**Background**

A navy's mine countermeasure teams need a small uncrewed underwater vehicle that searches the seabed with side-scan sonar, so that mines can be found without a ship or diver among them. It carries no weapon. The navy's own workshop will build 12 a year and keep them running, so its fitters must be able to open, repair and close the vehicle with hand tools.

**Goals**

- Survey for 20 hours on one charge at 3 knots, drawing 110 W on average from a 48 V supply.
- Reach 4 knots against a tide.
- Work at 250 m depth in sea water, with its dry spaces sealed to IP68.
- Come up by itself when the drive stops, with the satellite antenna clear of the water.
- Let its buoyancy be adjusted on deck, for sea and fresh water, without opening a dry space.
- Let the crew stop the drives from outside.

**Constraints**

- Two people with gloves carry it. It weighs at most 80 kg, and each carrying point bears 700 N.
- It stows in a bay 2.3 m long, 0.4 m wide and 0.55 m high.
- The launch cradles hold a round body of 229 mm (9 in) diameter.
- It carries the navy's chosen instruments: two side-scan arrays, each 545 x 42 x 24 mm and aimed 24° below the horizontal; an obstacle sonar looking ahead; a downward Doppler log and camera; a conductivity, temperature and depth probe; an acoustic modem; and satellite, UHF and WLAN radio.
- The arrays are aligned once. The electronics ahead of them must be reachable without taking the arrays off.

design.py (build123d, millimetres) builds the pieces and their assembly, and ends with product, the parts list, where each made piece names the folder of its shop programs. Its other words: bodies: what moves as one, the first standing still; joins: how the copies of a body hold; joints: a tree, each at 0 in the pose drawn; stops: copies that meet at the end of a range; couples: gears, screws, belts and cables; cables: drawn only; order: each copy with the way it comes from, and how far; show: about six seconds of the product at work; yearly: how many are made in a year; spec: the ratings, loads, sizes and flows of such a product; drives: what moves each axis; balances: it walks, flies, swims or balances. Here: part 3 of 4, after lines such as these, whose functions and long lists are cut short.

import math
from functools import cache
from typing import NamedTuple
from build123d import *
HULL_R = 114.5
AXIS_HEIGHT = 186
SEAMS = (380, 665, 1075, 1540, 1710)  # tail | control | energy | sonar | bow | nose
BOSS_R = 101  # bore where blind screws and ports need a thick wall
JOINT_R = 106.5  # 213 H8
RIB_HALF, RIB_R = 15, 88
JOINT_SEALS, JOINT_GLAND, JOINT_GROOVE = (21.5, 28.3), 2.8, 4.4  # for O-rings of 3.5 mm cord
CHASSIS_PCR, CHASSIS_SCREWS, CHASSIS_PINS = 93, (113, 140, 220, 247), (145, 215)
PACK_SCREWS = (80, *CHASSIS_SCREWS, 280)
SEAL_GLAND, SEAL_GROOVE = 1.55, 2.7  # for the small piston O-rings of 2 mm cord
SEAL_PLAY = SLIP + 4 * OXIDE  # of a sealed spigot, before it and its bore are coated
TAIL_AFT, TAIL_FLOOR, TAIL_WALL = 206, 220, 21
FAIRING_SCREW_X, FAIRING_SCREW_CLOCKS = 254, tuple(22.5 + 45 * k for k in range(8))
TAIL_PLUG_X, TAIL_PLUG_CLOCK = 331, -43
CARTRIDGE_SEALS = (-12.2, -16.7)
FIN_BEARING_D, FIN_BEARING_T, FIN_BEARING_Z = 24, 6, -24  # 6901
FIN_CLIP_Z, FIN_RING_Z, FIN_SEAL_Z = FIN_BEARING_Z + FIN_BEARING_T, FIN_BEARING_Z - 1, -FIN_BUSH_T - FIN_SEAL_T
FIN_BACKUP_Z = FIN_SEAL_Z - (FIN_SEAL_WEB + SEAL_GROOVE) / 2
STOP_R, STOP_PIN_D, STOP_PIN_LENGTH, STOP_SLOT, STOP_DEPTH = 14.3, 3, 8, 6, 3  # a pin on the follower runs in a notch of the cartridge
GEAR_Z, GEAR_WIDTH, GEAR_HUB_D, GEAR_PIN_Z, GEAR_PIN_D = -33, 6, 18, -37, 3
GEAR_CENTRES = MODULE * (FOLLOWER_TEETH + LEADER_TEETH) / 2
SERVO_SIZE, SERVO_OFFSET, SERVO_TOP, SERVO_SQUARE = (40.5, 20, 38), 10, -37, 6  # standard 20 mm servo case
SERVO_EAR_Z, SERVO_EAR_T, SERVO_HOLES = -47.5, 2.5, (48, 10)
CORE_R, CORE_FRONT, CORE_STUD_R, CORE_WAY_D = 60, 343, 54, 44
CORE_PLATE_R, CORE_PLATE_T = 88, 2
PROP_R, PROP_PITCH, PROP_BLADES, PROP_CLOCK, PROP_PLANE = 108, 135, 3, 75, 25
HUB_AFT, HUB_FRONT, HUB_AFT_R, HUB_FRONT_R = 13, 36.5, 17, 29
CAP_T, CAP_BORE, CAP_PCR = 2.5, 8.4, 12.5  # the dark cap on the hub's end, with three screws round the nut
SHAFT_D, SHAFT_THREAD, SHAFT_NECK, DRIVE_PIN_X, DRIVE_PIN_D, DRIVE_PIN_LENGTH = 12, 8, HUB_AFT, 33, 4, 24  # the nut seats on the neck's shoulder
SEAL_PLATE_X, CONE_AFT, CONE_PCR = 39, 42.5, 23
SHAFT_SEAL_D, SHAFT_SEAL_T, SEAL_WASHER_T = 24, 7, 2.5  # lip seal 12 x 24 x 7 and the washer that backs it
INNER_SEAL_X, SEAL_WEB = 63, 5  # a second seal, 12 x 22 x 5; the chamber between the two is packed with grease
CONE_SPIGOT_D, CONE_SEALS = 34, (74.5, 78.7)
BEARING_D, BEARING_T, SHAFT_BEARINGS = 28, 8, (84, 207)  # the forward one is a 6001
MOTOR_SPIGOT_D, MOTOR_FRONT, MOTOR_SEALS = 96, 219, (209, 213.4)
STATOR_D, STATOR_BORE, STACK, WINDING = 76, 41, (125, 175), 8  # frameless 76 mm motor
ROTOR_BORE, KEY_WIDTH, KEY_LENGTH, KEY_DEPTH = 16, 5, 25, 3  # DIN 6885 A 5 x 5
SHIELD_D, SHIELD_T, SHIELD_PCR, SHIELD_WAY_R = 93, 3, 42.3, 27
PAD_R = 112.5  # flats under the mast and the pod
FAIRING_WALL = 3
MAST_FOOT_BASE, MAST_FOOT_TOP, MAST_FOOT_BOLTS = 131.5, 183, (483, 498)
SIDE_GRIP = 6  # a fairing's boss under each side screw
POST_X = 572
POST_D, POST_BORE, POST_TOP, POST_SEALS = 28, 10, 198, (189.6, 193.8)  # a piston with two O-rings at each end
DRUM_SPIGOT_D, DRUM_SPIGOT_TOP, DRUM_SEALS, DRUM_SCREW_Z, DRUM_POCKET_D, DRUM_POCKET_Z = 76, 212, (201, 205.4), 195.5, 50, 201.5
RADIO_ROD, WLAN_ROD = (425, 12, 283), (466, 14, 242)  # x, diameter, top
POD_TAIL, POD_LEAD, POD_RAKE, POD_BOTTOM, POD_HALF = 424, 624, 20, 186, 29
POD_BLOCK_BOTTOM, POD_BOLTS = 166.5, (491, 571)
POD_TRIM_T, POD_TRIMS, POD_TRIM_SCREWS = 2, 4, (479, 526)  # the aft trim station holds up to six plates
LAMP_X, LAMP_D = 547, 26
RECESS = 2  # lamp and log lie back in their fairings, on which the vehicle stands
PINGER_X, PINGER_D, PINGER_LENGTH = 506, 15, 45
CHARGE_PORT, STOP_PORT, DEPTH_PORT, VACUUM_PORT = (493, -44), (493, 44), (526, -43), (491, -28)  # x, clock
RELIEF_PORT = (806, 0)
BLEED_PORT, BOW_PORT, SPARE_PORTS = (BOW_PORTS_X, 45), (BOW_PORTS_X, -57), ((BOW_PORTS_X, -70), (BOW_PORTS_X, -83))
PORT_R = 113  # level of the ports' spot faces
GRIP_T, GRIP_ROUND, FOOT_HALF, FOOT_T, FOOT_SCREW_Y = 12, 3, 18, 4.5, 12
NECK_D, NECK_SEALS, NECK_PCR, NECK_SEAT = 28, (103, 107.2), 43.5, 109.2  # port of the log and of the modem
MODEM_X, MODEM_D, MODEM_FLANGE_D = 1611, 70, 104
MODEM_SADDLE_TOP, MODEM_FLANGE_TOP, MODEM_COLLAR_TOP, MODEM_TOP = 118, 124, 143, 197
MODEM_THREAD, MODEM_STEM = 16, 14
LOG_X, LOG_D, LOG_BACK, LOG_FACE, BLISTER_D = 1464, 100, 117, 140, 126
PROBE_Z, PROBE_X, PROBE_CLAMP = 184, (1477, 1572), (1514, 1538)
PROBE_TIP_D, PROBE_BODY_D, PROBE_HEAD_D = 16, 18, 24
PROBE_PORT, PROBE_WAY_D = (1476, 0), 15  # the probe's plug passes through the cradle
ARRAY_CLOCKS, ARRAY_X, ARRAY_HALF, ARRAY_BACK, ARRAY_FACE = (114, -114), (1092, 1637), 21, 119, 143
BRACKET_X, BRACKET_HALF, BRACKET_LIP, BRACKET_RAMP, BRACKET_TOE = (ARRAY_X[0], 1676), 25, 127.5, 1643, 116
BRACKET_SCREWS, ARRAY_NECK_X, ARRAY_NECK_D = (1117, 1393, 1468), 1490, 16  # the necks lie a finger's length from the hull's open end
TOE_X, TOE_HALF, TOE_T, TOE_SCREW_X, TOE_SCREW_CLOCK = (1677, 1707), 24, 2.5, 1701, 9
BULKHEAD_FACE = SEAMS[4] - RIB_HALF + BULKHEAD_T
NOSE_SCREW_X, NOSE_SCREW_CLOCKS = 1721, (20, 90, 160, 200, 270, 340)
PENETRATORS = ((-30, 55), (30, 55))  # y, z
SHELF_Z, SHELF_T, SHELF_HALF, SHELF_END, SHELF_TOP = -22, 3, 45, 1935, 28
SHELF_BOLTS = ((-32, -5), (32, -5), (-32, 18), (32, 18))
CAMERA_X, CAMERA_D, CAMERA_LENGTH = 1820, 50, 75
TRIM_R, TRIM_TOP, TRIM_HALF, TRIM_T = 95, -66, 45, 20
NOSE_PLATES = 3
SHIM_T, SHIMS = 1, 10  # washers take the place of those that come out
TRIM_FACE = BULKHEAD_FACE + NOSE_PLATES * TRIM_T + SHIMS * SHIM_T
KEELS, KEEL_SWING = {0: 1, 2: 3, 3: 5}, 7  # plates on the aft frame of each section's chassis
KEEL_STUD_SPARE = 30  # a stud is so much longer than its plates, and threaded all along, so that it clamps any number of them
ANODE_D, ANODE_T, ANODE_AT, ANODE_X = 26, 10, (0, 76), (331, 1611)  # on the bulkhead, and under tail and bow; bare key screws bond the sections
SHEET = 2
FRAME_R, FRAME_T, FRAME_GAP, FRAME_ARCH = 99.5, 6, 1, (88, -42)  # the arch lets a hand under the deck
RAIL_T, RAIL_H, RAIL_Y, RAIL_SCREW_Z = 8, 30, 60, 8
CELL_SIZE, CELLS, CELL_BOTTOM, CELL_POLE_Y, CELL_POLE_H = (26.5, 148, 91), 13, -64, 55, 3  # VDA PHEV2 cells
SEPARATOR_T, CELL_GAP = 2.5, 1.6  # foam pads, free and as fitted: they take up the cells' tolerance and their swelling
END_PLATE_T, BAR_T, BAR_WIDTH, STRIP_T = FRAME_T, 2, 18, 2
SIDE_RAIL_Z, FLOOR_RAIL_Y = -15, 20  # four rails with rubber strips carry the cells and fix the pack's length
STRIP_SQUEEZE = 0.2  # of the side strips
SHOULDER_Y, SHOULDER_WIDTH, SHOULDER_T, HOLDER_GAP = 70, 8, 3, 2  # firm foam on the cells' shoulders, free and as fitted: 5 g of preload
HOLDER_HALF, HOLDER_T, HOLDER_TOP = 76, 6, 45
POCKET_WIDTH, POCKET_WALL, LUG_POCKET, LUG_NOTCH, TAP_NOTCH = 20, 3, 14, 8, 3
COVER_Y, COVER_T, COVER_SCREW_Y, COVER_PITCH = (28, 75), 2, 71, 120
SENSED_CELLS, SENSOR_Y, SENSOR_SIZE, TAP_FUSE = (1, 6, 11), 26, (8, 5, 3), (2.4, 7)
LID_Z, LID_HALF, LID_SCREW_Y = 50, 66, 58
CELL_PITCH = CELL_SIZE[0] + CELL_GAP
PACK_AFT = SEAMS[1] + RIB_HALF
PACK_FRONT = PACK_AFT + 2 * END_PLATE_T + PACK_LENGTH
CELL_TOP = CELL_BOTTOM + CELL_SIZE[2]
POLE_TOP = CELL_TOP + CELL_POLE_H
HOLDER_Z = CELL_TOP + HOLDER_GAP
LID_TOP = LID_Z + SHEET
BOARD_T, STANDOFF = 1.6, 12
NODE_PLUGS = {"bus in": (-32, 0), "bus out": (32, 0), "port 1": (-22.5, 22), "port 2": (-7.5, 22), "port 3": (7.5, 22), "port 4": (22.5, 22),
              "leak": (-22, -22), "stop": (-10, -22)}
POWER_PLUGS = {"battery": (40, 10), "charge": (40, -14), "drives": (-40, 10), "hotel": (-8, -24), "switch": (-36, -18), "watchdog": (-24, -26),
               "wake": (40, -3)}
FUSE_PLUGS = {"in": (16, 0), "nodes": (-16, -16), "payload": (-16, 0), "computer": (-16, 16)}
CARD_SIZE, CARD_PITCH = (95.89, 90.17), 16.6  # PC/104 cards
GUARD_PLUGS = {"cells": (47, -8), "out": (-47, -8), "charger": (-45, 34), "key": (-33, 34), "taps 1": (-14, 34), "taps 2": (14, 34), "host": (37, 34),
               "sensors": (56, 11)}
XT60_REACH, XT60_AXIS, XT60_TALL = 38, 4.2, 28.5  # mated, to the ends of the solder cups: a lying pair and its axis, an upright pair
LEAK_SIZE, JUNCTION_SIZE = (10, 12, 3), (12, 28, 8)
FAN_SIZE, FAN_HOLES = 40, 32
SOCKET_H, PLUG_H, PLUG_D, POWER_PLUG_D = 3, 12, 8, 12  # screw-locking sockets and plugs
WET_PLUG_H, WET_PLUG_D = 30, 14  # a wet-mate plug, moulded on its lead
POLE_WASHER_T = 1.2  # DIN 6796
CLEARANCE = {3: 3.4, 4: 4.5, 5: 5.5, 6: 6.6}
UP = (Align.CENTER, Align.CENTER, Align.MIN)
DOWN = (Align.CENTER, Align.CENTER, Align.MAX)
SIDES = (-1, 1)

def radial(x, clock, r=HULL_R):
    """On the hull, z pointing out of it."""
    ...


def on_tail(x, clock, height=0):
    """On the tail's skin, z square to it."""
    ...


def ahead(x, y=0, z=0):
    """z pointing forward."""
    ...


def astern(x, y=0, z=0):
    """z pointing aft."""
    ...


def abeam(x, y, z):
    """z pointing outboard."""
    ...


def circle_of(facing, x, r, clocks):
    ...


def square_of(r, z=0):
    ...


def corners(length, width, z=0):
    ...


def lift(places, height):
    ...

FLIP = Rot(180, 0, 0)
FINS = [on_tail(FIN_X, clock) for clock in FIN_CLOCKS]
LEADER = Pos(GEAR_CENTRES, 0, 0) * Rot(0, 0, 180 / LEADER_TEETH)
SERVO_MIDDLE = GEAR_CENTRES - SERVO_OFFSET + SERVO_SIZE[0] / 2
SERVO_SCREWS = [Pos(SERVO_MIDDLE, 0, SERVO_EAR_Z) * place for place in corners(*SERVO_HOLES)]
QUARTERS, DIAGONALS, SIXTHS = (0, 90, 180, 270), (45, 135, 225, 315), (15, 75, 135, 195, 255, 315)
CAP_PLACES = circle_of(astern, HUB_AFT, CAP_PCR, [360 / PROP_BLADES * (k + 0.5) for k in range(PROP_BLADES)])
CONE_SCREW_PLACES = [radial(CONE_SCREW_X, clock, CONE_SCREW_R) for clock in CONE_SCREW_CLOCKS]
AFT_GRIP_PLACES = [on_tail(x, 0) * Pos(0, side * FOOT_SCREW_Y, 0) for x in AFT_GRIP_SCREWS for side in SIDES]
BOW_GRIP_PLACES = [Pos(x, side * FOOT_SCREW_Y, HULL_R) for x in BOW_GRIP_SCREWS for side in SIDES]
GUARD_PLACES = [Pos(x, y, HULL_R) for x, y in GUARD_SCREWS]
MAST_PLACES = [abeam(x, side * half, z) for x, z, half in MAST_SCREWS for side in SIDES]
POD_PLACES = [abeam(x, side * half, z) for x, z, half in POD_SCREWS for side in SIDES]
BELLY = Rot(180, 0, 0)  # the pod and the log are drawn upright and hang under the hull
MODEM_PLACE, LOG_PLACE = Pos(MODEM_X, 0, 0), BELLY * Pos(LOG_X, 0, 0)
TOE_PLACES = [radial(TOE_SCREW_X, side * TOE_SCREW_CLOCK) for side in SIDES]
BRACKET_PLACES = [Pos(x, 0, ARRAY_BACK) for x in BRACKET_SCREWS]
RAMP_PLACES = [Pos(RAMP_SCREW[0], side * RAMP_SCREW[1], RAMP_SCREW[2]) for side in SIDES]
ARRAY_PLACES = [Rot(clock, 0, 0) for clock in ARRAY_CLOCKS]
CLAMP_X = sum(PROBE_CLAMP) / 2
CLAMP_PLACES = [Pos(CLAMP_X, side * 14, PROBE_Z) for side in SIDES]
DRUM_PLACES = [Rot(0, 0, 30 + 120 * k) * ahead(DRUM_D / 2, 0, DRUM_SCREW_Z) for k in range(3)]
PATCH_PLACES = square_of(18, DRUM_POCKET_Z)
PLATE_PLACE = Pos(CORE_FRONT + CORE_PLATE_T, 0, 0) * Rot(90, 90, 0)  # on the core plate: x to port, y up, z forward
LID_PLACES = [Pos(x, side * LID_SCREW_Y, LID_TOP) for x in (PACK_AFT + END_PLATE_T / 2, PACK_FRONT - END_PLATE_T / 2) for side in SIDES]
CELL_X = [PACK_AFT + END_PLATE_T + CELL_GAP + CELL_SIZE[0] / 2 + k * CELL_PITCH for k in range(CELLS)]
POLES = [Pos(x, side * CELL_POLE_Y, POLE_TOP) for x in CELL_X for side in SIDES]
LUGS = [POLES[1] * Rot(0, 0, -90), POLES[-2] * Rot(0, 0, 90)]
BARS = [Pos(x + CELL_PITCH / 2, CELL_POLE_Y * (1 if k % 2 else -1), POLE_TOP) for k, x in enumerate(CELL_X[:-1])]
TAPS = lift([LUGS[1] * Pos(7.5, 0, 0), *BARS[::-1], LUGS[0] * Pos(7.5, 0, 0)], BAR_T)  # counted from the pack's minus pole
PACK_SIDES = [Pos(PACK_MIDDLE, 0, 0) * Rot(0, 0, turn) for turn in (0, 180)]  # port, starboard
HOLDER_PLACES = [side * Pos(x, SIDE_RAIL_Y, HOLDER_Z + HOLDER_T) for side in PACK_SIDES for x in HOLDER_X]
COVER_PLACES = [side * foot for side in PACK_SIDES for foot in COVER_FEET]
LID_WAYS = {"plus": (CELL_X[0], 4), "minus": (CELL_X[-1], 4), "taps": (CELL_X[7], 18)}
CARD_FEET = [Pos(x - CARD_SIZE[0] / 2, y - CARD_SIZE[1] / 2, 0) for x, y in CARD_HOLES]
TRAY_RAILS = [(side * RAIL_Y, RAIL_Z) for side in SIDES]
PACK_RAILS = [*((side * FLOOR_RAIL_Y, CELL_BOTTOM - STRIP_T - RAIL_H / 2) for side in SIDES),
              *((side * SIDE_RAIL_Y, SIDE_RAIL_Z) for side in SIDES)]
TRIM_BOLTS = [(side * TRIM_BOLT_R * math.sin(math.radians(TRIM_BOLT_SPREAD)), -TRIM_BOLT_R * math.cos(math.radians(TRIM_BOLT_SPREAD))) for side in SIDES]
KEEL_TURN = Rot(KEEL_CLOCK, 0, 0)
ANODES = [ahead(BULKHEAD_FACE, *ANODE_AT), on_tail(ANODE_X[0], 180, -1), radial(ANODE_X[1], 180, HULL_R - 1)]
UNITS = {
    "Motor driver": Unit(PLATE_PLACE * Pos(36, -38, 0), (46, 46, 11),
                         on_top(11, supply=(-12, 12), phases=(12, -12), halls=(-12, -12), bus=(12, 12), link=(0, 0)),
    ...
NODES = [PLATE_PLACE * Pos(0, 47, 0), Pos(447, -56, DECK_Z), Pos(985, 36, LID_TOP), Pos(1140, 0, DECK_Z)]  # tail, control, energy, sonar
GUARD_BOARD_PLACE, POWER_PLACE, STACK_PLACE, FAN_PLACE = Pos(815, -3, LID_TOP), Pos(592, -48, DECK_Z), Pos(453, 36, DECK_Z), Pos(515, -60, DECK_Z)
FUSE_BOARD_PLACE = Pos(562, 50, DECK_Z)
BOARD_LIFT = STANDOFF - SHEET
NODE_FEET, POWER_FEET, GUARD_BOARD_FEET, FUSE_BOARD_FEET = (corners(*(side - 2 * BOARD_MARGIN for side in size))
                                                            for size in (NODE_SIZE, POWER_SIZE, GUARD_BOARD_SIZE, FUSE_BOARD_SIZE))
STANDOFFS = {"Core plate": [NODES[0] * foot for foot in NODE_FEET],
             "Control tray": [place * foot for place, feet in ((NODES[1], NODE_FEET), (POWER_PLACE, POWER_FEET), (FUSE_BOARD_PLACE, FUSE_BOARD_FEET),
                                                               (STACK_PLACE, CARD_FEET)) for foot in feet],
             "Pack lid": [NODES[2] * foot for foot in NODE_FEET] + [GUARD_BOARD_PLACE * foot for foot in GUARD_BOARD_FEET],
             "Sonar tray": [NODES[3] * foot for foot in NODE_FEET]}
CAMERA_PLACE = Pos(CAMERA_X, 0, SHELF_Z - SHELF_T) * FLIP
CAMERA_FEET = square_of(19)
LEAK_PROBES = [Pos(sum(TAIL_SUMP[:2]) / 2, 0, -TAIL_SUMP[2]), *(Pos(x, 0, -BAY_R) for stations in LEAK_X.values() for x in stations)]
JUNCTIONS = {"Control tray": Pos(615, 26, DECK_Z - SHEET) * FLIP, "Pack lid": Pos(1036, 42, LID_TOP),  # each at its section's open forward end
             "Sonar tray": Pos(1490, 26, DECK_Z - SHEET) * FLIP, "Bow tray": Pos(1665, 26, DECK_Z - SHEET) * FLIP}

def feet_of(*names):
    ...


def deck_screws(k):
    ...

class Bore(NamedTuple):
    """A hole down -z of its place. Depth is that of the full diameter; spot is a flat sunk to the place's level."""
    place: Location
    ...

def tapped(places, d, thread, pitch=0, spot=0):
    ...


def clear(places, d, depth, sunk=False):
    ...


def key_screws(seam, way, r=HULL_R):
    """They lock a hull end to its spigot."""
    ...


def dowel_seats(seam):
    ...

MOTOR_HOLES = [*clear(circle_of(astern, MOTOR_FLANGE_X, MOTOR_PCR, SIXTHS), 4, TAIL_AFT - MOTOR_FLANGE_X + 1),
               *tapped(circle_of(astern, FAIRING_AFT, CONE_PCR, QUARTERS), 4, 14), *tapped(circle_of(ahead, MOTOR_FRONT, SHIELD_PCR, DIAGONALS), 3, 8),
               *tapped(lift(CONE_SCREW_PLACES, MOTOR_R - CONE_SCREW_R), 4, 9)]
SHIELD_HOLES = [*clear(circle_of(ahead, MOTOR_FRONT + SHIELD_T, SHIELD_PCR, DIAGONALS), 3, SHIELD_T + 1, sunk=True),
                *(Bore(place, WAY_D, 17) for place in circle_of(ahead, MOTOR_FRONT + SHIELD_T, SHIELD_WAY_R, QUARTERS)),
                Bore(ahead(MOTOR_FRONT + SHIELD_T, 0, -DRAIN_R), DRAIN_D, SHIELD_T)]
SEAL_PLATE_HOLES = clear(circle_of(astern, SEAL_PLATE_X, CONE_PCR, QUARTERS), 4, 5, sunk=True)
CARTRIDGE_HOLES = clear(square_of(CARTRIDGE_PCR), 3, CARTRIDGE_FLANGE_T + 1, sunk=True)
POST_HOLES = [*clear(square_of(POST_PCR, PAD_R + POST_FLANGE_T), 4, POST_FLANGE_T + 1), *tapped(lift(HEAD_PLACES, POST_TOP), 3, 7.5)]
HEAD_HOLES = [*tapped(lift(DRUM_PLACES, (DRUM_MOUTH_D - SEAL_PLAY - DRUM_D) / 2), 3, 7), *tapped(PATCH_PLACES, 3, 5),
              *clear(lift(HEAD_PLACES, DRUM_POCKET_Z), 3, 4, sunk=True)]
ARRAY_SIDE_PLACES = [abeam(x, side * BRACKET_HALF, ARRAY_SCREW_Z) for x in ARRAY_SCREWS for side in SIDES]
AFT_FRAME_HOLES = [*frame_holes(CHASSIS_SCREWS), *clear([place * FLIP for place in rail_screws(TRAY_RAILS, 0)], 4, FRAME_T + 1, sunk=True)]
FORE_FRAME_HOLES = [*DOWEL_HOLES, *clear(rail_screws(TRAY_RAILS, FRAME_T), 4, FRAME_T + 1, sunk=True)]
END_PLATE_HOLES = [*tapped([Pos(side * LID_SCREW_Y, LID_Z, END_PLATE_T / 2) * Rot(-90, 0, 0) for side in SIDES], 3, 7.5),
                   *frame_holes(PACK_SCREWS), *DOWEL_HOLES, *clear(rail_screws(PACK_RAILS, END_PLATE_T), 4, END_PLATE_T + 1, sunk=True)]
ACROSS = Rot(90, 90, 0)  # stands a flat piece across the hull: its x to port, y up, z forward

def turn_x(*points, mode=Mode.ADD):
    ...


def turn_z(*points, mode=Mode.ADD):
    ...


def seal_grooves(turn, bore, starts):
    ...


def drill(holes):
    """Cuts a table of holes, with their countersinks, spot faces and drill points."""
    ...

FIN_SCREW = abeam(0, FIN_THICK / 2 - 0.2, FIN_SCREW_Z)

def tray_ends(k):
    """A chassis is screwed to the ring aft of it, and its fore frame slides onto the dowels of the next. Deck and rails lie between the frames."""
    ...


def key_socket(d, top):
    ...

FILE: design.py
@cache
def cable_bush(hole, length):
    with BuildPart() as part:
        turn_z((-length, hole / 2 - 1.5), (-length, hole / 2, 0.5), (0, hole / 2), (0, hole / 2 + 1.5), (1.5, hole / 2 + 1.5, 0.5), (1.5, hole / 2 - 1.5, 0.5))
    return part.part


def circlip(bore, outside, t, gap):
    with BuildPart() as part:
        with BuildSketch():
            Circle(outside / 2)
            Circle(bore / 2, mode=Mode.SUBTRACT)
            Rectangle(outside, gap, align=(Align.MIN, Align.CENTER), mode=Mode.SUBTRACT)
        extrude(amount=t)
    return part.part


def lip_seal(bore, outside, height):
    """Its open side, with the spring, faces the sea at +z."""
    r, rim = bore / 2, outside / 2
    with BuildPart() as part:
        turn_z((0, r + 0.4), (0, rim, 0.3), (height, rim), (height, rim - 1.2), (1.5, rim - 1.2), (1.5, r + 1.6), (height - 0.8, r + 1.6),
               (height - 0.8, r + 0.3), (height - 1.6, r), (height - 2.6, r))
    return part.part


def stator():
    (x0, x1), r, bore = STACK, (STATOR_D - 0.06) / 2, STATOR_BORE / 2
    with BuildPart() as part:
        turn_x((x0, bore), (x0, bore + 1.5), (x0 - WINDING, bore + 1.5, 2), (x0 - WINDING, r - 4, 2), (x0, r - 4), (x0, r, 0.3), (x1, r), (x1, r - 4),
               (x1 + WINDING, r - 4, 2), (x1 + WINDING, bore + 1.5, 2), (x1, bore + 1.5), (x1, bore))
    return part.part


def rotor():
    with BuildPart() as part:
        with BuildSketch(Plane.YZ.offset(STACK[0])):
            Circle(STATOR_BORE / 2 - 0.6)
            Circle(ROTOR_BORE / 2, mode=Mode.SUBTRACT)
            Rectangle(KEY_WIDTH, ROTOR_BORE / 2 + 2.3, align=(Align.CENTER, Align.MIN), mode=Mode.SUBTRACT)
        extrude(amount=STACK[1] - STACK[0])
    return part.part


def parallel_key():
    with BuildPart() as part:
        with BuildSketch():
            SlotOverall(KEY_LENGTH, KEY_WIDTH)
        extrude(amount=KEY_WIDTH)
    return part.part


def servo():
    with BuildPart() as part:
        with Locations((SERVO_MIDDLE, 0, SERVO_TOP)):
            Box(*SERVO_SIZE, align=DOWN)
        fillet(part.edges().filter_by(Axis.Z), 2)
        with Locations((SERVO_MIDDLE, 0, SERVO_EAR_Z)):
            Box(SERVO_HOLES[0] + 7, SERVO_SIZE[1] - 2, SERVO_EAR_T, align=UP)
        with Locations((GEAR_CENTRES, 0, SERVO_TOP)):
            Cylinder(7, 2, align=UP)
            Cylinder(4.53, 12, mode=Mode.SUBTRACT)
        with Locations(*SERVO_SCREWS):
            Cylinder(1.6, 6, mode=Mode.SUBTRACT)
    return part.part


SERVO_TAP = tapped([Pos(0, 0, GEAR_Z + GEAR_WIDTH - 0.3)], 3, 7)


def servo_output():
    with BuildPart() as part:
        with Locations((0, 0, GEAR_Z)):
            Cylinder(4.5, GEAR_Z - SERVO_TOP + 6, align=DOWN)
        with BuildSketch(Plane.XY.offset(GEAR_Z)):
            RectangleRounded(SERVO_SQUARE - 0.04, SERVO_SQUARE - 0.04, 0.6)
        extrude(amount=GEAR_WIDTH - 0.3)
        drill(SERVO_TAP)
    return part.part


@cache
def fitting(head, height, thread, stem, bore=0):
    """A sealed fitting that screws into a port: plug, valve, sensor or penetrator."""
    with BuildPart() as part:
        turn_z((-stem, bore / 2), (-stem, thread / 2, 0.6), (0, thread / 2), (0, head / 2), (height, head / 2, min(1.2, height / 3)), (height, bore / 2))
        if not bore:
            key_socket(head / 2.5, height)
    return part.part


def rod_antenna(d, top):
    with BuildPart() as part:
        turn_z((-13, 0), (-13, 5, 0.6), (0, 5), (0, 8), (22, 8), (26, d / 2), (top - PAD_R, d / 2), (top - PAD_R, 0))
        fillet(part.edges().group_by(Axis.Z)[-1], 2)
    return part.part


def patch_antenna():
    with BuildPart() as part:
        Cylinder(23, 2, align=UP)
        Box(18, 18, 9, align=UP)
        with Locations(*lift(PATCH_PLACES, -DRUM_POCKET_Z)):
            Hole(1.6)
    return part.part


def lamp():
    height = POD_BOTTOM - RECESS - PAD_R
    with BuildPart() as part:
        turn_z((-13, 0), (-13, 5, 0.6), (0, 5), (0, LAMP_D / 2), (height, LAMP_D / 2, 2.5), (height, 0))
    return part.part


def modem_transducer():
    with BuildPart() as part:
        turn_z((-MODEM_STEM, 0), (-MODEM_STEM, MODEM_THREAD / 2, 1), (0, MODEM_THREAD / 2), (0, MODEM_D / 2), (MODEM_TOP - MODEM_COLLAR_TOP, MODEM_D / 2),
               (MODEM_TOP - MODEM_COLLAR_TOP, 0))
        fillet(part.edges().group_by(Axis.Z)[-1], 3)
    return part.part


def velocity_log():
    """Four beams, 22 degrees off its axis."""
    neck = (NECK_D - SEAL_PLAY) / 2
    with BuildPart() as part:
        turn_z((BOSS_R, 0), (BOSS_R, neck, 0.8), (LOG_BACK, neck), (LOG_BACK, LOG_D / 2, 0.5), (LOG_FACE, LOG_D / 2, 1), (LOG_FACE, 0))
        seal_grooves(turn_z, NECK_D, NECK_SEALS)
        with Locations(*(Rot(0, 0, clock) * Pos(26, 0, LOG_FACE - 6.5) * Rot(0, -22, 0) for clock in QUARTERS)):
            Cylinder(16, 20, align=UP, mode=Mode.SUBTRACT)
        with Locations(*square_of(NECK_PCR, LOG_FACE)):
            CounterBoreHole(CLEARANCE[4] / 2, 4, LOG_FACE - MODEM_FLANGE_TOP)
    return part.part


ARRAY_SOCKET = Pos(ARRAY_NECK_X, 0, BOSS_R) * FLIP
ARRAY_TAPS = [*tapped(lift(ARRAY_SIDE_PLACES, ARRAY_HALF - BRACKET_HALF), 3, 7.5), Bore(ARRAY_SOCKET, PLUG_D, 5, 4.5, 1)]


def sonar_array():
    x0, x1 = ARRAY_X
    with BuildPart() as part:
        with BuildSketch(Plane.XY.offset(ARRAY_BACK)):
            with Locations(((x0 + x1) / 2, 0)):
                RectangleRounded(x1 - x0, 2 * ARRAY_HALF, 10)
        extrude(amount=ARRAY_FACE - ARRAY_BACK)
        fillet(part.edges().group_by(Axis.Z)[-1], 5)
        with BuildPart(mode=Mode.PRIVATE) as neck:
            turn_z((BOSS_R, 0), (BOSS_R, (ARRAY_NECK_D - SEAL_PLAY) / 2, 0.8), (ARRAY_BACK, (ARRAY_NECK_D - SEAL_PLAY) / 2), (ARRAY_BACK, 0))
            seal_grooves(turn_z, ARRAY_NECK_D, NECK_SEALS)
        add(neck.part.moved(Pos(ARRAY_NECK_X, 0, 0)))
        drill(ARRAY_TAPS)
    return part.part


def ctd_probe():
    (x0, x1), (c0, c1) = PROBE_X, PROBE_CLAMP
    with BuildPart() as part:
        turn_x((x0, 0), (x0, PROBE_TIP_D / 2, 3), (c0 - 3, PROBE_TIP_D / 2), (c0 - 3, PROBE_HEAD_D / 2 - 1), (c0 - 0.2, PROBE_HEAD_D / 2 - 1),
               (c0 - 0.2, PROBE_BODY_D / 2), (c1 + 0.2, PROBE_BODY_D / 2), (c1 + 0.2, PROBE_HEAD_D / 2 - 2),
               (c1 + 12, PROBE_HEAD_D / 2 - 2), (c1 + 14, PROBE_HEAD_D / 2), (x1, PROBE_HEAD_D / 2, 2), (x1, 0))
    return part.part


CAMERA_TAPS = tapped([foot * FLIP for foot in CAMERA_FEET], 3, 7)


def camera():
    with BuildPart() as part:
        turn_z((-8, 0), (-8, 6), (0, 6), (0, CAMERA_D / 2, 0.5), (CAMERA_LENGTH, CAMERA_D / 2, 2), (CAMERA_LENGTH, 17), (CAMERA_LENGTH - 2, 16),
               (CAMERA_LENGTH - 2, 0))
        drill(CAMERA_TAPS)
    return part.part


def unit_taps(name):
    unit = UNITS[name]
    return tapped([foot * FLIP for foot in unit.feet], 3, 7) + [Bore(place * Pos(0, 0, SOCKET_H), unit.plug_d(socket), 5, 4.5, 1) for socket,
                                                                place in unit.sockets.items()]


def unit_case(name):
    unit = UNITS[name]
    with BuildPart() as part:
        Box(*unit.size, align=UP)
        fillet(part.edges().filter_by(Axis.Z), 3)
        for socket, place in unit.sockets.items():
            with Locations(place):
                Cylinder(unit.plug_d(socket) / 2 + 1.5, SOCKET_H, align=UP)
        drill(unit_taps(name))
    return part.part


def plug(d):
    r = d / 2
    with BuildPart() as part:
        turn_z((-4, 0), (-4, r, 0.5), (0, r), (0, r + 1.5), (6, r + 1.5), (7, r + 0.5), (PLUG_H, r), (PLUG_H, 0))
    return part.part


def subsea_plug():
    """A locking sleeve, and the rubber body that tapers into its lead."""
    r = WET_PLUG_D / 2
    with BuildPart() as part:
        turn_z((-4, 0), (-4, r, 0.5), (0, r), (0, r + 1.5), (12, r + 1.5, 1), (12, r - 0.5), (20, r - 0.5), (WET_PLUG_H, 3.5), (WET_PLUG_H, 0))
    return part.part


CARD_SOCKETS = {"Computer card": {"supply": 30, "bus": -28, "drive": -18, "nodes": -8}, "Switch card": {"sonar": 14},
                "Radio card": {"radio": -20, "wlan": -8, "satellite": 4}, "Reserve card": {}}


def card(name):
    """A PC/104 card with its bus connector, its chips and the sockets on its forward edge."""
    with BuildPart() as part:
        Box(*CARD_SIZE, BOARD_T, align=UP)
        with Locations(*CARD_FEET):
            Hole(1.6)
        with Locations((-CARD_SIZE[0] / 2 + 8, 0, BOARD_T)):
            Box(10, 66, CARD_PITCH - BOARD_T - 0.1, align=UP)
        if name == "Reserve card":
            with Locations(*(ahead(4, y, BOARD_T + 8.5) for y in (-11, 11))):
                Cylinder(9, 65)
        else:
            Box(44, 50, 9, align=UP)
            with Locations(*((CARD_SIZE[0] / 2 - 6, y, BOARD_T) for y in CARD_SOCKETS[name].values())):
                Box(12, 8, 8, align=UP)
    return part.part


CARD_SPACER = CARD_PITCH - BOARD_T
SPACER_TAP = tapped([Pos(0, 0, CARD_SPACER)], 3, 7.5)


def card_spacer():
    with BuildPart() as part:
        with BuildSketch():
            RegularPolygon(2.5, 6, major_radius=False)
        extrude(amount=CARD_SPACER)
        Cylinder(1.5, 6, align=DOWN)
        drill(SPACER_TAP)
    return part.part


FAN_TAPS = [Bore(foot * FLIP, 3, 10, 10, 0.5) for foot in corners(FAN_HOLES, FAN_HOLES)]


def fan():
    with BuildPart() as part:
        with BuildSketch():
            RectangleRounded(FAN_SIZE, FAN_SIZE, 3)
            Circle(FAN_SIZE / 2 - 1.5, mode=Mode.SUBTRACT)
            Circle(10)
            with PolarLocations(14, 7):
                Rectangle(11, 3, rotation=20)
        extrude(amount=10)
        drill(FAN_TAPS)
    return part.part


def leak_probe():
    with BuildPart() as part:
        with BuildSketch(Plane.YZ):
            with Locations((0, BOSS_R)):
                Circle(BOSS_R)
            Rectangle(*LEAK_SIZE[1:], align=(Align.CENTER, Align.MIN), mode=Mode.INTERSECT)
        extrude(amount=LEAK_SIZE[0] / 2, both=True)
    return part.part


def leak_junction():
    with BuildPart() as part:
        Box(*JUNCTION_SIZE, align=UP)
        fillet(part.edges().filter_by(Axis.Z), 1)
    return part.part


def anode():
    with BuildPart() as part:
        Cylinder(ANODE_D / 2, ANODE_T, align=UP)
        fillet(part.edges().group_by(Axis.Z)[-1], 4)
        drill(clear([Pos(0, 0, ANODE_T)], 4, ANODE_T + 1, sunk=True))
    return part.part


def thermistor():
    with BuildPart() as part:
        Box(*SENSOR_SIZE, align=UP)
    return part.part


CELL_TAPS = tapped([Pos(0, side * CELL_POLE_Y, POLE_TOP) for side in SIDES], 5, 8.2)


def cell():
    with BuildPart() as part:
        with Locations((0, 0, CELL_BOTTOM)):
            Box(*CELL_SIZE, align=UP)
        fillet(part.edges().filter_by(Axis.Z), 2)
        with Locations(*(tap.place for tap in CELL_TAPS)):
            Cylinder(BAR_WIDTH / 2, CELL_POLE_H, align=DOWN)
        drill(CELL_TAPS)
    return part.part


LUG_REACH, LUG_HEIGHT = 22, 3.5


def cable_lug():
    with BuildPart() as part:
        with BuildSketch():
            with Locations((4, 0)):
                SlotOverall(20, 12)
            Circle(2.65, mode=Mode.SUBTRACT)
        extrude(amount=BAR_T)
        with Locations(ahead(LUG_REACH, 0, LUG_HEIGHT)):
            Cylinder(3.3, 12, align=DOWN)
    return part.part


# ================================================================ where each copy stands
HERE = [Location()]
AFLOAT = Pos(0, 0, AXIS_HEIGHT)
MAST_AXIS = Pos(POST_X, 0, 0)
PROP_TURN = Rot(PROP_CLOCK, 0, 0)
SOCKETS = [(seam, way) for seam in SEAMS for way in SIDES][:-1]  # the nine hull ends
BOARDS = [place * Pos(0, 0, BOARD_LIFT) for place in (*NODES, POWER_PLACE, GUARD_BOARD_PLACE, FUSE_BOARD_PLACE)]
BOARD_FEET = [NODE_FEET] * len(NODES) + [POWER_FEET, GUARD_BOARD_FEET, FUSE_BOARD_FEET]
CARDS = [STACK_PLACE * Pos(0, 0, BOARD_LIFT + k * CARD_PITCH) for k in range(len(CARD_SOCKETS))]
TAP_CARRIERS = [("Cable lug", 1), *(("Bus bar", k) for k in reversed(range(len(BARS)))), ("Cable lug", 0)]
STUD_LENGTH = 140
TRAYS = {0: "Control", 2: "Sonar", 3: "Bow"}
AFT_FRAMES = [Pos(tray_ends(k)[0] - FRAME_T, 0, 0) * ACROSS for k in TRAYS]
FORE_FRAMES = [Pos(tray_ends(k)[1], 0, 0) * ACROSS for k in TRAYS]
END_PLATES = [Pos(PACK_AFT + END_PLATE_T, 0, 0) * Rot(0, 0, 180) * ACROSS, Pos(PACK_FRONT - END_PLATE_T, 0, 0) * ACROSS]


def at_holes(holes, height=0):
    return lift([hole.place for hole in holes], height)


def seals_at(places, starts):
    return [place * Pos(0, 0, start + SEAL_GROOVE / 2) for place in places for start in starts]


def on_fins(*places):
    return [fin * place for fin in FINS for place in places]


def plug_places(units, d):
    return [place * at * Pos(0, 0, SOCKET_H) for name in units for place in UNITS[name].places
            for socket, at in UNITS[name].sockets.items() if UNITS[name].plug_d(socket) == d]


def sunk_screws(frames, holes):
    return [frame * place for frame in frames for place in at_holes(holes, -0.1)]


def keel_ends(k, height):
    """On the face of a section's keel stack, and behind its frame."""
    front, back = tray_ends(k)[0] + KEELS[k] * TRIM_T + height, SEAMS[k] + RIB_HALF - height
    return [KEEL_TURN * place for at in TRIM_BOLTS for place in (ahead(front, *at), astern(back, *at))]


def keel_stud(k):
    return KEELS[k] * TRIM_T + KEEL_STUD_SPARE


def unit_screws(name):
    return [foot * Pos(0, 0, -UNITS[name].sheet) * FLIP for foot in feet_of(name)]


PLACES = {
    # pressure hull
    "Tail housing": HERE, "Control hull": HERE, "Energy hull": HERE, "Sonar hull": HERE, "Bow hull": HERE, "Bulkhead": HERE, "Nose": HERE, "Tail fairing": HERE,
    "Joint ring": [Pos(seam, 0, 0) for seam in SEAMS[:3]], "Bow ring": [Pos(SEAMS[3], 0, 0)],
    "Joint O-ring": [ahead(seam + way * (at + JOINT_GROOVE / 2)) for seam, way in SOCKETS for at in JOINT_SEALS],
    "Key screw": [place for seam, way in SOCKETS for place in key_screws(seam, way, HULL_R - 0.1)],
    "Chassis dowel": [place for seam in SEAMS[1:] for place in at_holes(dowel_seats(seam))],
    "Nose screw": [radial(NOSE_SCREW_X, clock, HULL_R - 0.1) for clock in NOSE_SCREW_CLOCKS],
    "Nose insert": lift(BOW_GRIP_PLACES[4:], -1),
    "Fairing screw": [on_tail(FAIRING_SCREW_X, clock, -0.1) for clock in FAIRING_SCREW_CLOCKS],
    "Fairing end screw": CONE_SCREW_PLACES,
    # thruster
    "Motor housing": HERE, "End shield": HERE, "End cone": HERE, "Seal plate": HERE, "Stator": HERE,
    "Propeller shaft": [PROP_TURN], "Rotor": [PROP_TURN], "Propeller": [PROP_TURN],
    "Rotor key": [PROP_TURN * Pos(sum(STACK) / 2, 0, ROTOR_BORE / 2 - KEY_DEPTH)],
    "Drive pin": [PROP_TURN * Pos(DRIVE_PIN_X, 0, -DRIVE_PIN_LENGTH / 2)],
    "Hub cap": [PROP_TURN * astern(HUB_AFT)], "Cap screw": [PROP_TURN * place for place in lift(CAP_PLACES, CAP_T)], "Propeller nut": [astern(HUB_AFT - CAP_T)],
    "Thrust bearing outer": [ahead(SHAFT_BEARINGS[0])], "Thrust bearing inner": [ahead(SHAFT_BEARINGS[0])],
    "Shaft bearing outer": [ahead(SHAFT_BEARINGS[1])], "Shaft bearing inner": [ahead(SHAFT_BEARINGS[1])],
    "Seal washer": [ahead(CONE_AFT + SHAFT_SEAL_T)], "Inner seal": [astern(INNER_SEAL_X)],
    "Wave washer": [ahead(SHAFT_BEARINGS[1] + BEARING_T)], "Shaft circlip": [astern(SHAFT_BEARINGS[0])], "Shaft seal": [astern(CONE_AFT + SHAFT_SEAL_T)],
    "Cone O-ring": seals_at([ahead(0)], CONE_SEALS), "Motor O-ring": seals_at([ahead(0)], MOTOR_SEALS),
    "Cone screw": at_holes(SEAL_PLATE_HOLES, -0.1), "Shield screw": at_holes(SHIELD_HOLES[:4], -0.1), "Motor screw": at_holes(MOTOR_HOLES[:6]),
    # fins
    "Fin": FINS, "Fin shaft": FINS, "Fin cartridge": FINS, "Fin bush": FINS, "Follower gear": FINS, "Servo": FINS,
    "Leader gear": on_fins(LEADER), "Servo output": on_fins(LEADER),
    "Gear washer": on_fins(LEADER * Pos(0, 0, GEAR_Z + GEAR_WIDTH)), "Gear screw": on_fins(LEADER * Pos(0, 0, GEAR_Z + GEAR_WIDTH + 0.8)),
    "Fin bearing outer": on_fins(Pos(0, 0, FIN_BEARING_Z)), "Fin bearing inner": on_fins(Pos(0, 0, FIN_BEARING_Z)),
    "Backup O-ring": seals_at(FINS, [FIN_BACKUP_Z]), "Stop pin": on_fins(Pos(-STOP_R, 0, GEAR_Z + GEAR_WIDTH + STOP_DEPTH - STOP_PIN_LENGTH)),
    "Retaining ring": on_fins(Pos(0, 0, FIN_RING_Z)), "Fin circlip": on_fins(Pos(0, 0, FIN_CLIP_Z)), "Fin seal": on_fins(Pos(0, 0, FIN_SEAL_Z)),
    "Cartridge O-ring": seals_at(FINS, CARTRIDGE_SEALS), "Cartridge screw": on_fins(*at_holes(CARTRIDGE_HOLES, -0.1)),
    "Gear pin": on_fins(ahead(-GEAR_HUB_D / 2, 0, GEAR_PIN_Z)), "Fin screw": on_fins(FIN_SCREW * Pos(0, 0, -0.1)),
    "Servo screw": on_fins(*lift(SERVO_SCREWS, SERVO_EAR_T)),
    "Servo core": HERE, "Core plate": [PLATE_PLACE], "Core sleeve": circle_of(ahead, TAIL_FLOOR, CORE_STUD_R, QUARTERS),
    "Core stud": circle_of(ahead, TAIL_FLOOR - 8 + STUD_LENGTH, CORE_STUD_R, QUARTERS),
    "Core nut": circle_of(ahead, CORE_FRONT + CORE_PLATE_T, CORE_STUD_R, QUARTERS),
    # mast, pod and ports
    "Mast fairing": HERE, "Mast foot": HERE, "Mast post": [MAST_AXIS], "Mast head": [MAST_AXIS], "Mast drum": [MAST_AXIS],
    "Post O-ring": seals_at([MAST_AXIS], NECK_SEALS + POST_SEALS), "Drum O-ring": seals_at([MAST_AXIS], DRUM_SEALS),
    "Post screw": [MAST_AXIS * place for place in at_holes(POST_HOLES[:4])], "Head screw": sunk_screws([MAST_AXIS], HEAD_HOLES[-4:]),
    "Drum screw": [MAST_AXIS * place for place in lift(DRUM_PLACES, -0.1)],
    "Satellite antenna": [MAST_AXIS * Pos(0, 0, DRUM_POCKET_Z)], "Antenna screw": [MAST_AXIS * place for place in lift(PATCH_PLACES, 2)],
    "Radio antenna": [radial(RADIO_ROD[0], 0, PAD_R)], "WLAN antenna": [radial(WLAN_ROD[0], 0, PAD_R)],
    "Mast bolt": [Pos(x, 0, MAST_FOOT_BASE) for x in MAST_FOOT_BOLTS],
    "Side screw": lift(MAST_PLACES + [BELLY * place for place in POD_PLACES], SIDE_GRIP),
    "Pod fairing": [BELLY], "Pod block": [BELLY], "Pod bolt": [radial(x, 180, POD_BLOCK_BOTTOM) for x in POD_BOLTS],
    "Pod trim": [BELLY * Pos(0, 0, POD_BLOCK_BOTTOM + k * POD_TRIM_T) for k in range(POD_TRIMS)],
    "Pod trim screw": [radial(x, 180, POD_BLOCK_BOTTOM + POD_TRIMS * POD_TRIM_T) for x in POD_TRIM_SCREWS],
    "Lamp": [radial(LAMP_X, 180, PAD_R)], "Pinger": [radial(PINGER_X, 180, POD_BOTTOM - FAIRING_WALL - PINGER_LENGTH)],
    "Charge socket": [radial(*CHARGE_PORT, PORT_R)], "Stop switch": [radial(*STOP_PORT, PORT_R)], "Depth sensor": [radial(*DEPTH_PORT, PORT_R)],
    "Vacuum plug": [radial(*VACUUM_PORT, PORT_R)], "Tail plug": [on_tail(TAIL_PLUG_X, TAIL_PLUG_CLOCK, -1)],
    "Relief valve": [radial(*RELIEF_PORT, HULL_R - 0.6)],

    "Bleed screw": [radial(*BLEED_PORT, HULL_R - 0.5)], "Bow plug": [radial(*BOW_PORT, PORT_R)], "Blanking plug": [radial(*at, PORT_R) for at in SPARE_PORTS],
    # handles
    "Aft handle": HERE, "Bow handle": HERE,
    "Aft handle screw": lift(AFT_GRIP_PLACES, FOOT_T), "Bow handle screw": lift(BOW_GRIP_PLACES[:2] + BOW_GRIP_PLACES[4:], FOOT_T),
    "Collar screw": lift(BOW_GRIP_PLACES[2:4], FOOT_T),
    # sensors
    "Modem saddle": [MODEM_PLACE], "Modem base": [MODEM_PLACE], "Modem transducer": [MODEM_PLACE * Pos(0, 0, MODEM_COLLAR_TOP)],
    "Log blister": [LOG_PLACE], "Velocity log": [LOG_PLACE], "Neck O-ring": seals_at([LOG_PLACE, MODEM_PLACE], NECK_SEALS),
    "Flange screw": [place * foot for place in (LOG_PLACE, MODEM_PLACE) for foot in square_of(NECK_PCR, MODEM_FLANGE_TOP)],
    "Probe guard": HERE, "Probe clamp": [Pos(CLAMP_X, 0, PROBE_Z)], "CTD probe": [Pos(0, 0, PROBE_Z)],
    "Guard screw": lift(GUARD_PLACES, 3), "Clamp insert": lift(CLAMP_PLACES, -0.5), "Clamp screw": lift(CLAMP_PLACES, 5),
    "Penetrator": [radial(*PROBE_PORT, PORT_R), *(ahead(BULKHEAD_FACE, *at) for at in PENETRATORS)],
    "Array bracket": ARRAY_PLACES, "Sonar array": ARRAY_PLACES, "Toe cover": ARRAY_PLACES,
    "Array O-ring": seals_at([place * Pos(ARRAY_NECK_X, 0, 0) for place in ARRAY_PLACES], NECK_SEALS),
    "Bracket screw": [array * place for array in ARRAY_PLACES for place in lift(BRACKET_PLACES, -0.1)],
    "Ramp screw": [array * place for array in ARRAY_PLACES for place in RAMP_PLACES],
    "Array screw": [array * place for array in ARRAY_PLACES for place in lift(ARRAY_SIDE_PLACES, -0.1)],
    "Toe screw": [array * place for array in ARRAY_PLACES for place in lift(TOE_PLACES, TOE_T)],
    "Nose shelf": HERE, "Shelf screw": [ahead(BULKHEAD_FACE + SHELF_T, *at) for at in SHELF_BOLTS], "Camera": [CAMERA_PLACE],
    "Shelf unit screw": unit_screws("Obstacle sonar") + [CAMERA_PLACE * foot * Pos(0, 0, -SHELF_T) * FLIP for foot in CAMERA_FEET],
    # ballast and anodes
    "Trim plate": [Pos(BULKHEAD_FACE + n * TRIM_T, 0, 0) * ACROSS for n in range(NOSE_PLATES)]
                  + [KEEL_TURN * Pos(tray_ends(k)[0] + n * TRIM_T, 0, 0) * ACROSS for k in KEELS for n in range(KEELS[k])],
    "Trim shim": [Pos(TRIM_FACE - (SHIMS - k) * SHIM_T, 0, 0) * ACROSS for k in range(SHIMS)],
    "Trim bolt": [ahead(TRIM_FACE + 1.6, *at) for at in TRIM_BOLTS],
    "Trim washer": [ahead(TRIM_FACE, *at) for at in TRIM_BOLTS] + [place for k in KEELS for place in keel_ends(k, 0)],
    **{f"{TRAYS[k]} keel stud": keel_ends(k, (KEEL_STUD_SPARE - FRAME_T) / 2)[::2] for k in KEELS},
    "Keel nut": [place for k in KEELS for place in keel_ends(k, 1.6)],
    "Anode": ANODES, "Anode screw": lift(ANODES, ANODE_T - 0.1),
    # chassis and electronics
    "Control tray": HERE, "Sonar tray": HERE, "Bow tray": HERE, "Aft frame": AFT_FRAMES, "Fore frame": FORE_FRAMES,
    **{f"{name} rail": [Pos(tray_ends(k)[0], *at) for at in TRAY_RAILS] for k, name in TRAYS.items()},
    "Rail screw": sunk_screws(AFT_FRAMES, AFT_FRAME_HOLES[-4:]) + sunk_screws(FORE_FRAMES, FORE_FRAME_HOLES[-4:]) + sunk_screws(END_PLATES, END_PLATE_HOLES[-8:]),
    "Deck screw": [place for k in TRAYS for place in deck_screws(k)],
    "Tray screw": [place for k in TRAYS for place in circle_of(ahead, tray_ends(k)[0], CHASSIS_PCR, CHASSIS_SCREWS)],
    **{name: unit.places for name, unit in UNITS.items()},
    "Plug": plug_places(UNITS, PLUG_D) + [place * ARRAY_SOCKET for place in ARRAY_PLACES], "Power plug": plug_places(UNITS, POWER_PLUG_D),
    "Subsea plug": plug_places(UNITS, WET_PLUG_D),
    "Unit screw": [place for name in UNITS if name != "Obstacle sonar" for place in unit_screws(name)],
    "Standoff": [place for section_feet in STANDOFFS.values() for place in lift(section_feet, -SHEET)],
    "Node board": BOARDS[:4], "Power board": [BOARDS[4]], "Guard board": [BOARDS[5]], "Fuse board": [BOARDS[6]],
    "Board screw": [board * foot * Pos(0, 0, BOARD_T) for board, feet in zip(BOARDS, BOARD_FEET) for foot in feet]
                   + [CARDS[-1] * foot for foot in lift(CARD_FEET, BOARD_T)],
    **{name: [place] for name, place in zip(CARD_SOCKETS, CARDS)},
    "Card spacer": [place * foot for place in CARDS[:-1] for foot in lift(CARD_FEET, BOARD_T)],
    "Fan": [FAN_PLACE], "Fan screw": [FAN_PLACE * foot * FLIP for foot in corners(FAN_HOLES, FAN_HOLES, -SHEET)],
    "Leak probe": LEAK_PROBES, "Leak junction": list(JUNCTIONS.values()),
    "Cable bush": at_holes(SHIELD_HOLES[6:8]), "Lid bush": [Pos(*way, LID_TOP) for way in LID_WAYS.values()],
    # battery
    "End plate": END_PLATES, "Pack screw": circle_of(ahead, PACK_AFT + END_PLATE_T, CHASSIS_PCR, PACK_SCREWS),
    "Pack rail": [Pos(PACK_AFT + END_PLATE_T, *at) for at in PACK_RAILS[:2]], "Side rail": [Pos(PACK_AFT + END_PLATE_T, *at) for at in PACK_RAILS[2:]],
    "Rail strip": [Pos(PACK_AFT + END_PLATE_T, y, z + RAIL_H / 2) for y, z in PACK_RAILS[:2]]
                  + [abeam(PACK_AFT + END_PLATE_T, side * (CELL_SIZE[1] / 2 - STRIP_SQUEEZE), SIDE_RAIL_Z) for side in SIDES],
    "Separator": [Pos(PACK_AFT + END_PLATE_T + (CELL_GAP - SEPARATOR_T) / 2 + k * CELL_PITCH, 0, 0) * ACROSS for k in range(CELLS + 1)],
    "Cell": [Pos(x, 0, 0) * Rot(0, 0, 180 * (k % 2)) for k, x in enumerate(CELL_X)],
    "Cell thermistor": [Pos(CELL_X[k], SENSOR_Y, CELL_TOP) for k in SENSED_CELLS], "Tap fuse": TAPS,
    "Bus bar": BARS, "Cable lug": LUGS, "Pole washer": lift(POLES, BAR_T), "Pole screw": lift(POLES, BAR_T + POLE_WASHER_T),
    "Cell holder": HERE, "Shoulder pad": [side * Pos(0, SHOULDER_Y, HOLDER_Z - SHOULDER_T) for side in PACK_SIDES],
    "Holder washer": HOLDER_PLACES, "Holder screw": lift(HOLDER_PLACES, 0.8), "Pole cover": PACK_SIDES, "Cover screw": lift(COVER_PLACES, COVER_T),
    "Pack lid": HERE, "Lid screw": LID_PLACES,
}


def copies(name, piece):
    return [AFLOAT * place * piece for place in PLACES[name]]


# ================================================================ cables
def lead(d, colour, *corner_points):
    """A cable through corners, each rounded to 3.3 diameters."""
    points = [Vector(point) for point in corner_points]
    ways = [(b - a).normalized() for a, b in zip(points, points[1:])]
    through = [(points[0], ways[0])]
    for corner, before, after in zip(points[1:], ways, ways[1:]):
        reach = 3.3 * d * math.tan(math.radians(before.get_angle(after)) / 2)
        through += [(corner - before * reach, before), (corner + after * reach, after)]
    through.append((points[-1], ways[-1]))
    return {"d": d, "finish": f"{colour} rubber", "through": [["hull", spot(point), [round(v, 4) for v in way]] for point, way in through]}


def spot(point):
    return [round(v, 2) for v in Vector(point) + AFLOAT.position]


def end(place, out):
    """A cable's end, and its first corner straight out from there."""
    return [place.position, (place * Pos(0, 0, out)).position]


def at_unit(name, socket, out=20, k=0):
    unit = UNITS[name]
    return end(unit.places[k] * unit.sockets[socket] * Pos(0, 0, SOCKET_H + (WET_PLUG_H if unit.wet else PLUG_H)), out)


def at_node(k, name, out, across=0):
    return end(BOARDS[k] * Pos(*NODE_PLUGS[name], BOARD_T) * Pos(0, across, 0), out)


def at_power(name, out, plug=0):
    return end(BOARDS[4] * Pos(*POWER_PLUGS[name], BOARD_T + plug), out)


def at_guard(name, out, across=0):
    return end(BOARDS[5] * Pos(*GUARD_PLUGS[name], BOARD_T) * Pos(0, across, 0), out)


def at_fuses(name, out):
    return end(BOARDS[6] * Pos(*FUSE_PLUGS[name], BOARD_T), out)


def at_junction(holder, socket, out=10):
    """Its three inputs face forward, and its output leaves the free face."""
    length, _, height = JUNCTION_SIZE
    return end(JUNCTIONS[holder] * (Pos(0, -8, height) if socket == "out" else ahead(length / 2, 9 * (2 - socket), height / 2)), out)


def pack_lead(k, colour, way, top, finish, *between):
    """From an end lug, inboard and up through its bush in the lid."""
    start = LUGS[k] * ahead(LUG_REACH, 0, LUG_HEIGHT)
    return joined(5, colour, [start.position], finish, (*LID_WAYS[way], start.position.Z), (*LID_WAYS[way], top), *between)


def at_card(name, socket, out):
    return end(PLACES[name][0] * ahead(CARD_SIZE[0] / 2, CARD_SOCKETS[name][socket], BOARD_T + 4), out)


def inside(name, stem, out, k=0):
    return end(PLACES[name][k] * Pos(0, 0, -stem) * FLIP, out)


def joined(d, colour, start, finish, *between):
    return lead(d, colour, *start, *between, *finish[::-1])


def service_loop(d, start, run, width):
    """One level turn of slack in a cable that runs along the hull: a joint opens by a hand's width before anything is unplugged."""
    x, y, z = start
    return (x + run, y, z), (x + run, y + width, z - d / 3), (x, y + width, z - 2 * d / 3), (x, y, z - d)


def nose_lead(k, name):
    start = inside("Penetrator", 17, 1, k)[0]
    return joined(4, "grey", [start], at_unit("Modem", name, 36), *service_loop(4, (1674, start.Y, start.Z), -72, math.copysign(28, start.Y)))


def servo_lead(k):
    start = end(FINS[k] * Pos(45, 0, SERVO_TOP - SERVO_SIZE[2]) * FLIP, 24)
    finish = at_node(0, f"port {(4, 1, 2, 3)[k]}", 22)
    return joined(3.2, "orange", start, finish, (finish[1].X, start[1].Y, start[1].Z))


def array_lead(k, name):
    """Its bight lets the plug be drawn out through the port."""
    start, finish = end(ARRAY_PLACES[k] * ARRAY_SOCKET * Pos(0, 0, PLUG_H), 10), at_unit("Sonar processor", name)
    x, y, z = start[1].X, start[1].Y, finish[1].Z
    return joined(4, "black", start, finish, (x, y, 5), (x - 50, y, 5), (x - 50, 0.9 * y, z))


def at_probe(k):
    return end(LEAK_PROBES[k] * Pos(0, 0, LEAK_SIZE[2]), 8)


def bilge_lead(k, holder, socket):
    """From a probe, forward over the ribs and up to its junction under the deck; the fore frame's arch passes over it."""
    start, finish = at_probe(k), at_junction(holder, socket)
    x, y = finish[1].X, finish[1].Y
    floor = 1.5 - math.sqrt(BOSS_R ** 2 - y ** 2)
    along = [(start[1].X + 6, y, floor)] * (x - start[1].X > 40)
    return joined(2, "white", start, finish, *along, (x, y, floor))


def pack_leak_lead(k, x, socket):
    """From a probe under the pack, up the hull's port side to the junction on the lid."""
    finish = at_junction("Pack lid", socket, 4 + 4 * socket)
    side = [radial(x, -clock, JOINT_R - 1.5).position for clock in range(165, 59, -15)]
    along = [(x, 0, 2 - JOINT_R)] * (x - LEAK_PROBES[k].position.X > 40)
    return joined(2, "white", at_probe(k), finish, *along, *side, (finish[1].X, LID_HALF + 2 * socket, finish[1].Z))


def sensor_lead(k):
    """Along the holder's ribs, under the taps."""
    start, finish = at_guard("sensors", 23 - 2.5 * k, 5 * (1 - k)), end(PLACES["Cell thermistor"][k] * Pos(0, 0, SENSOR_SIZE[2]), 9 if k else 11.2)
    x = LID_WAYS["taps"][0] + 2.5 * (k - 1)
    return joined(2, "grey", start, finish, (x, SENSOR_Y, start[1].Z), (x, SENSOR_Y, finish[1].Z))


def lying_plug(name, across=0):
    """Where a lead leaves an XT60 at the end of the guard board."""
    x, y = GUARD_PLUGS[name]
    return [(BOARDS[5] * Pos(x + math.copysign(XT60_REACH, x), y + across, BOARD_T + XT60_AXIS)).position]


def card_lead(d, colour, start, name, socket, out):
    finish = at_card(name, socket, out)
    return joined(d, colour, start, finish, (finish[1].X, finish[1].Y, start[1].Z))


def tap_lead(k):
    """From the guard board to the fuse on the k-th tap of the pack."""
    loom, wire = divmod(k, 7)
    tap = TAPS[k] * Pos(0, 0, TAP_FUSE[1])
    start = [point + Vector(2.5 * (wire - 3), 0, 0) for point in at_guard(f"taps {loom + 1}", 14)]
    (x, y), finish = LID_WAYS["taps"], end(tap, HOLDER_TOP - TAP_NOTCH / 2 - tap.position.Z)
    lane, level = math.copysign(14 + 1.3 * (k // 2), tap.position.Y), finish[1].Z
    x, y = x + 1.3 * (wire - 3), lane if lane > 0 else y - 8 - 1.5 * loom
    across = [(x, lane, level)] * (lane < 0)
    return joined(1.2, "white", start, finish, (x, y, start[1].Z), (x, y, level), *across, (tap.position.X, lane, level))


WINDING_END = STACK[1] + WINDING
# Rails, drivers and the cables that reach them:
#   48 V pack     13 cells of 50 Ah in series (2.4 kWh) -> 25 A pack fuse -> guard board -> 2 x 4 mm2 -> power board; each tap has a 1 A fuse at its cell,
#                 and a 124 mA balancer on the guard board
#   48 V charge   socket -> power board's blocking diodes and 10 A fuse -> pack: the socket's pins are dead without a charger. A charger wakes the guard board
#                 over a lead of its own and holds the drives' switch off, so the pack charges at STOP and nothing turns while it is plugged in
#   48 V drives   power board's 15 A fuse and switch, 2 x 2.5 mm2 -> motor driver (15 A peak in the phases) -> 3 x 1.5 mm2 to the stator, Hall lead beside it
#   12 V servos   48 V drives rail at the motor driver, on power plugs and 2 x 1.5 mm2 -> servo converter, 10 A -> tail node, over two contacts a pole
#                 -> a three-core lead to each servo (2 A peak)
#   12 V hotel    power board's 5 A fuse -> hotel converter, 12 A -> fuse board: 3 A to the PC/104 stack; 3 A to the control, energy and sonar nodes;
#                 7.5 A on power plugs, through a coupler at each end of the pack, to the sonar processor -> inertial unit and modem
#   12 V ports    each port of a node has its own switch and a 2 A resetting fuse; sonar processor and modem fuse their ports at 3 A
#   CAN           computer -> motor driver; computer -> tail node; computer -> control, energy and sonar nodes
#   Ethernet      switch card -> the two couplers -> sonar processor -> modem
#   leak          the tail's probe on its node; the two probes of a section through its junction to its node; the bow's junction on the sonar section's
#   sensors       depth sensor, lamp and fan on the control node; three cell thermistors on the guard board, and that on the energy node; arrays, log and
#                 CTD probe on the sonar processor; transducer, camera and obstacle sonar on the modem; antennas on the radio card
#   stop          one pole of the magnetic stop switch and the control node's watchdog lie in series in the gate of the drives' switch: either cuts motor
#                 and servos; the other pole wakes the guard board, which switches the pack on
# The leads of hull fittings are plugged through a section's open forward end. In the sonar section all their ports and sockets lie within 80 mm of it;
# the arrays' leads are pushed out through their ports before the bow goes on, and plug into the necks outside. Every lead that crosses a joint of the
# energy section has a plug on the pack's lid. The pack's leads are made up dead and pass the lid's bushes with their plugs on; the fuse is plugged in last.
CABLES = [
    joined(5, "red", end(ahead(WINDING_END, 0, -SHIELD_WAY_R), 53), at_unit("Motor driver", "phases", 18), (266, 0, -6), (389, 0, -6)),
    joined(3, "grey", end(ahead(WINDING_END, SHIELD_WAY_R, 0), 53), at_unit("Motor driver", "halls", 11), (266, 8, 0), (382, 8, 0)),
    *(servo_lead(k) for k in range(4)),
    joined(5, "red", at_unit("Motor driver", "link", 17), at_unit("Servo converter", "supply", 17)),
    joined(4, "yellow", at_unit("Servo converter", "out", 14), at_node(0, "bus in", 28)),
    joined(6, "red", at_unit("Motor driver", "supply", 20.5), at_power("drives", 22, XT60_TALL), (391.5, -19, 22),
           *service_loop(6, (422, -19, 22), 41, -41), (490, -19, 16), (520, -19, 32.1)),
    joined(3, "green", at_card("Computer card", "bus", 18), at_node(0, "bus out", 28), (519, -20, 61),
           *service_loop(3, (460, -20, 61), -45, -22), (388, -20, 58)),
    joined(3, "green", at_card("Computer card", "drive", 11), at_unit("Motor driver", "bus", 13), (512, -16, 45),
           *service_loop(3, (460, -16, 45), -45, -22), (384, -16, 42)),
    joined(3, "green", at_card("Computer card", "nodes", 26), at_node(1, "bus in", 69, 3.6), (527, 28, 50.6), (527, -52.4, 50.6)),
    joined(6, "red", lying_plug("out"), at_power("battery", 22, XT60_TALL), (700, -11, 67.8), (575, -38, 73), (575, -38, 32.1)),
    pack_lead(0, "red", "plus", 68, at_unit("Pack fuse", "cell", 35)),
    joined(5, "red", at_unit("Pack fuse", "guard", 104), lying_plug("cells", -3.6), (939, -14.6, 67.8)),
    pack_lead(1, "black", "minus", 76, lying_plug("cells", 3.6), (930, -7.4, 76), (910, -7.4, 67.8)),
    *(tap_lead(k) for k in range(CELLS + 1)), *(sensor_lead(k) for k in range(len(SENSED_CELLS))),
    joined(2.5, "grey", at_guard("host", 25), at_node(2, "port 1", 25)),
    joined(2.5, "blue", inside("Stop switch", 13, 10), at_guard("key", 14), (640, 24, 80.1), *service_loop(2.5, (700, 24, 80.1), 45, 20)),
    joined(2.5, "blue", at_power("wake", 58), at_guard("charger", 11), (645, 20, 39.6), (645, 20, 74), *service_loop(2.5, (700, 20, 77), 45, -17)),
    joined(4, "red", inside("Charge socket", 13, 17), at_power("charge", 66)),
    joined(3, "blue", inside("Stop switch", 13, 17), at_power("switch", 64)),
    joined(2.5, "blue", at_node(1, "stop", 30), at_power("watchdog", 30)),
    joined(4, "red", at_power("hotel", 48), at_unit("Hotel converter", "supply", 25)),
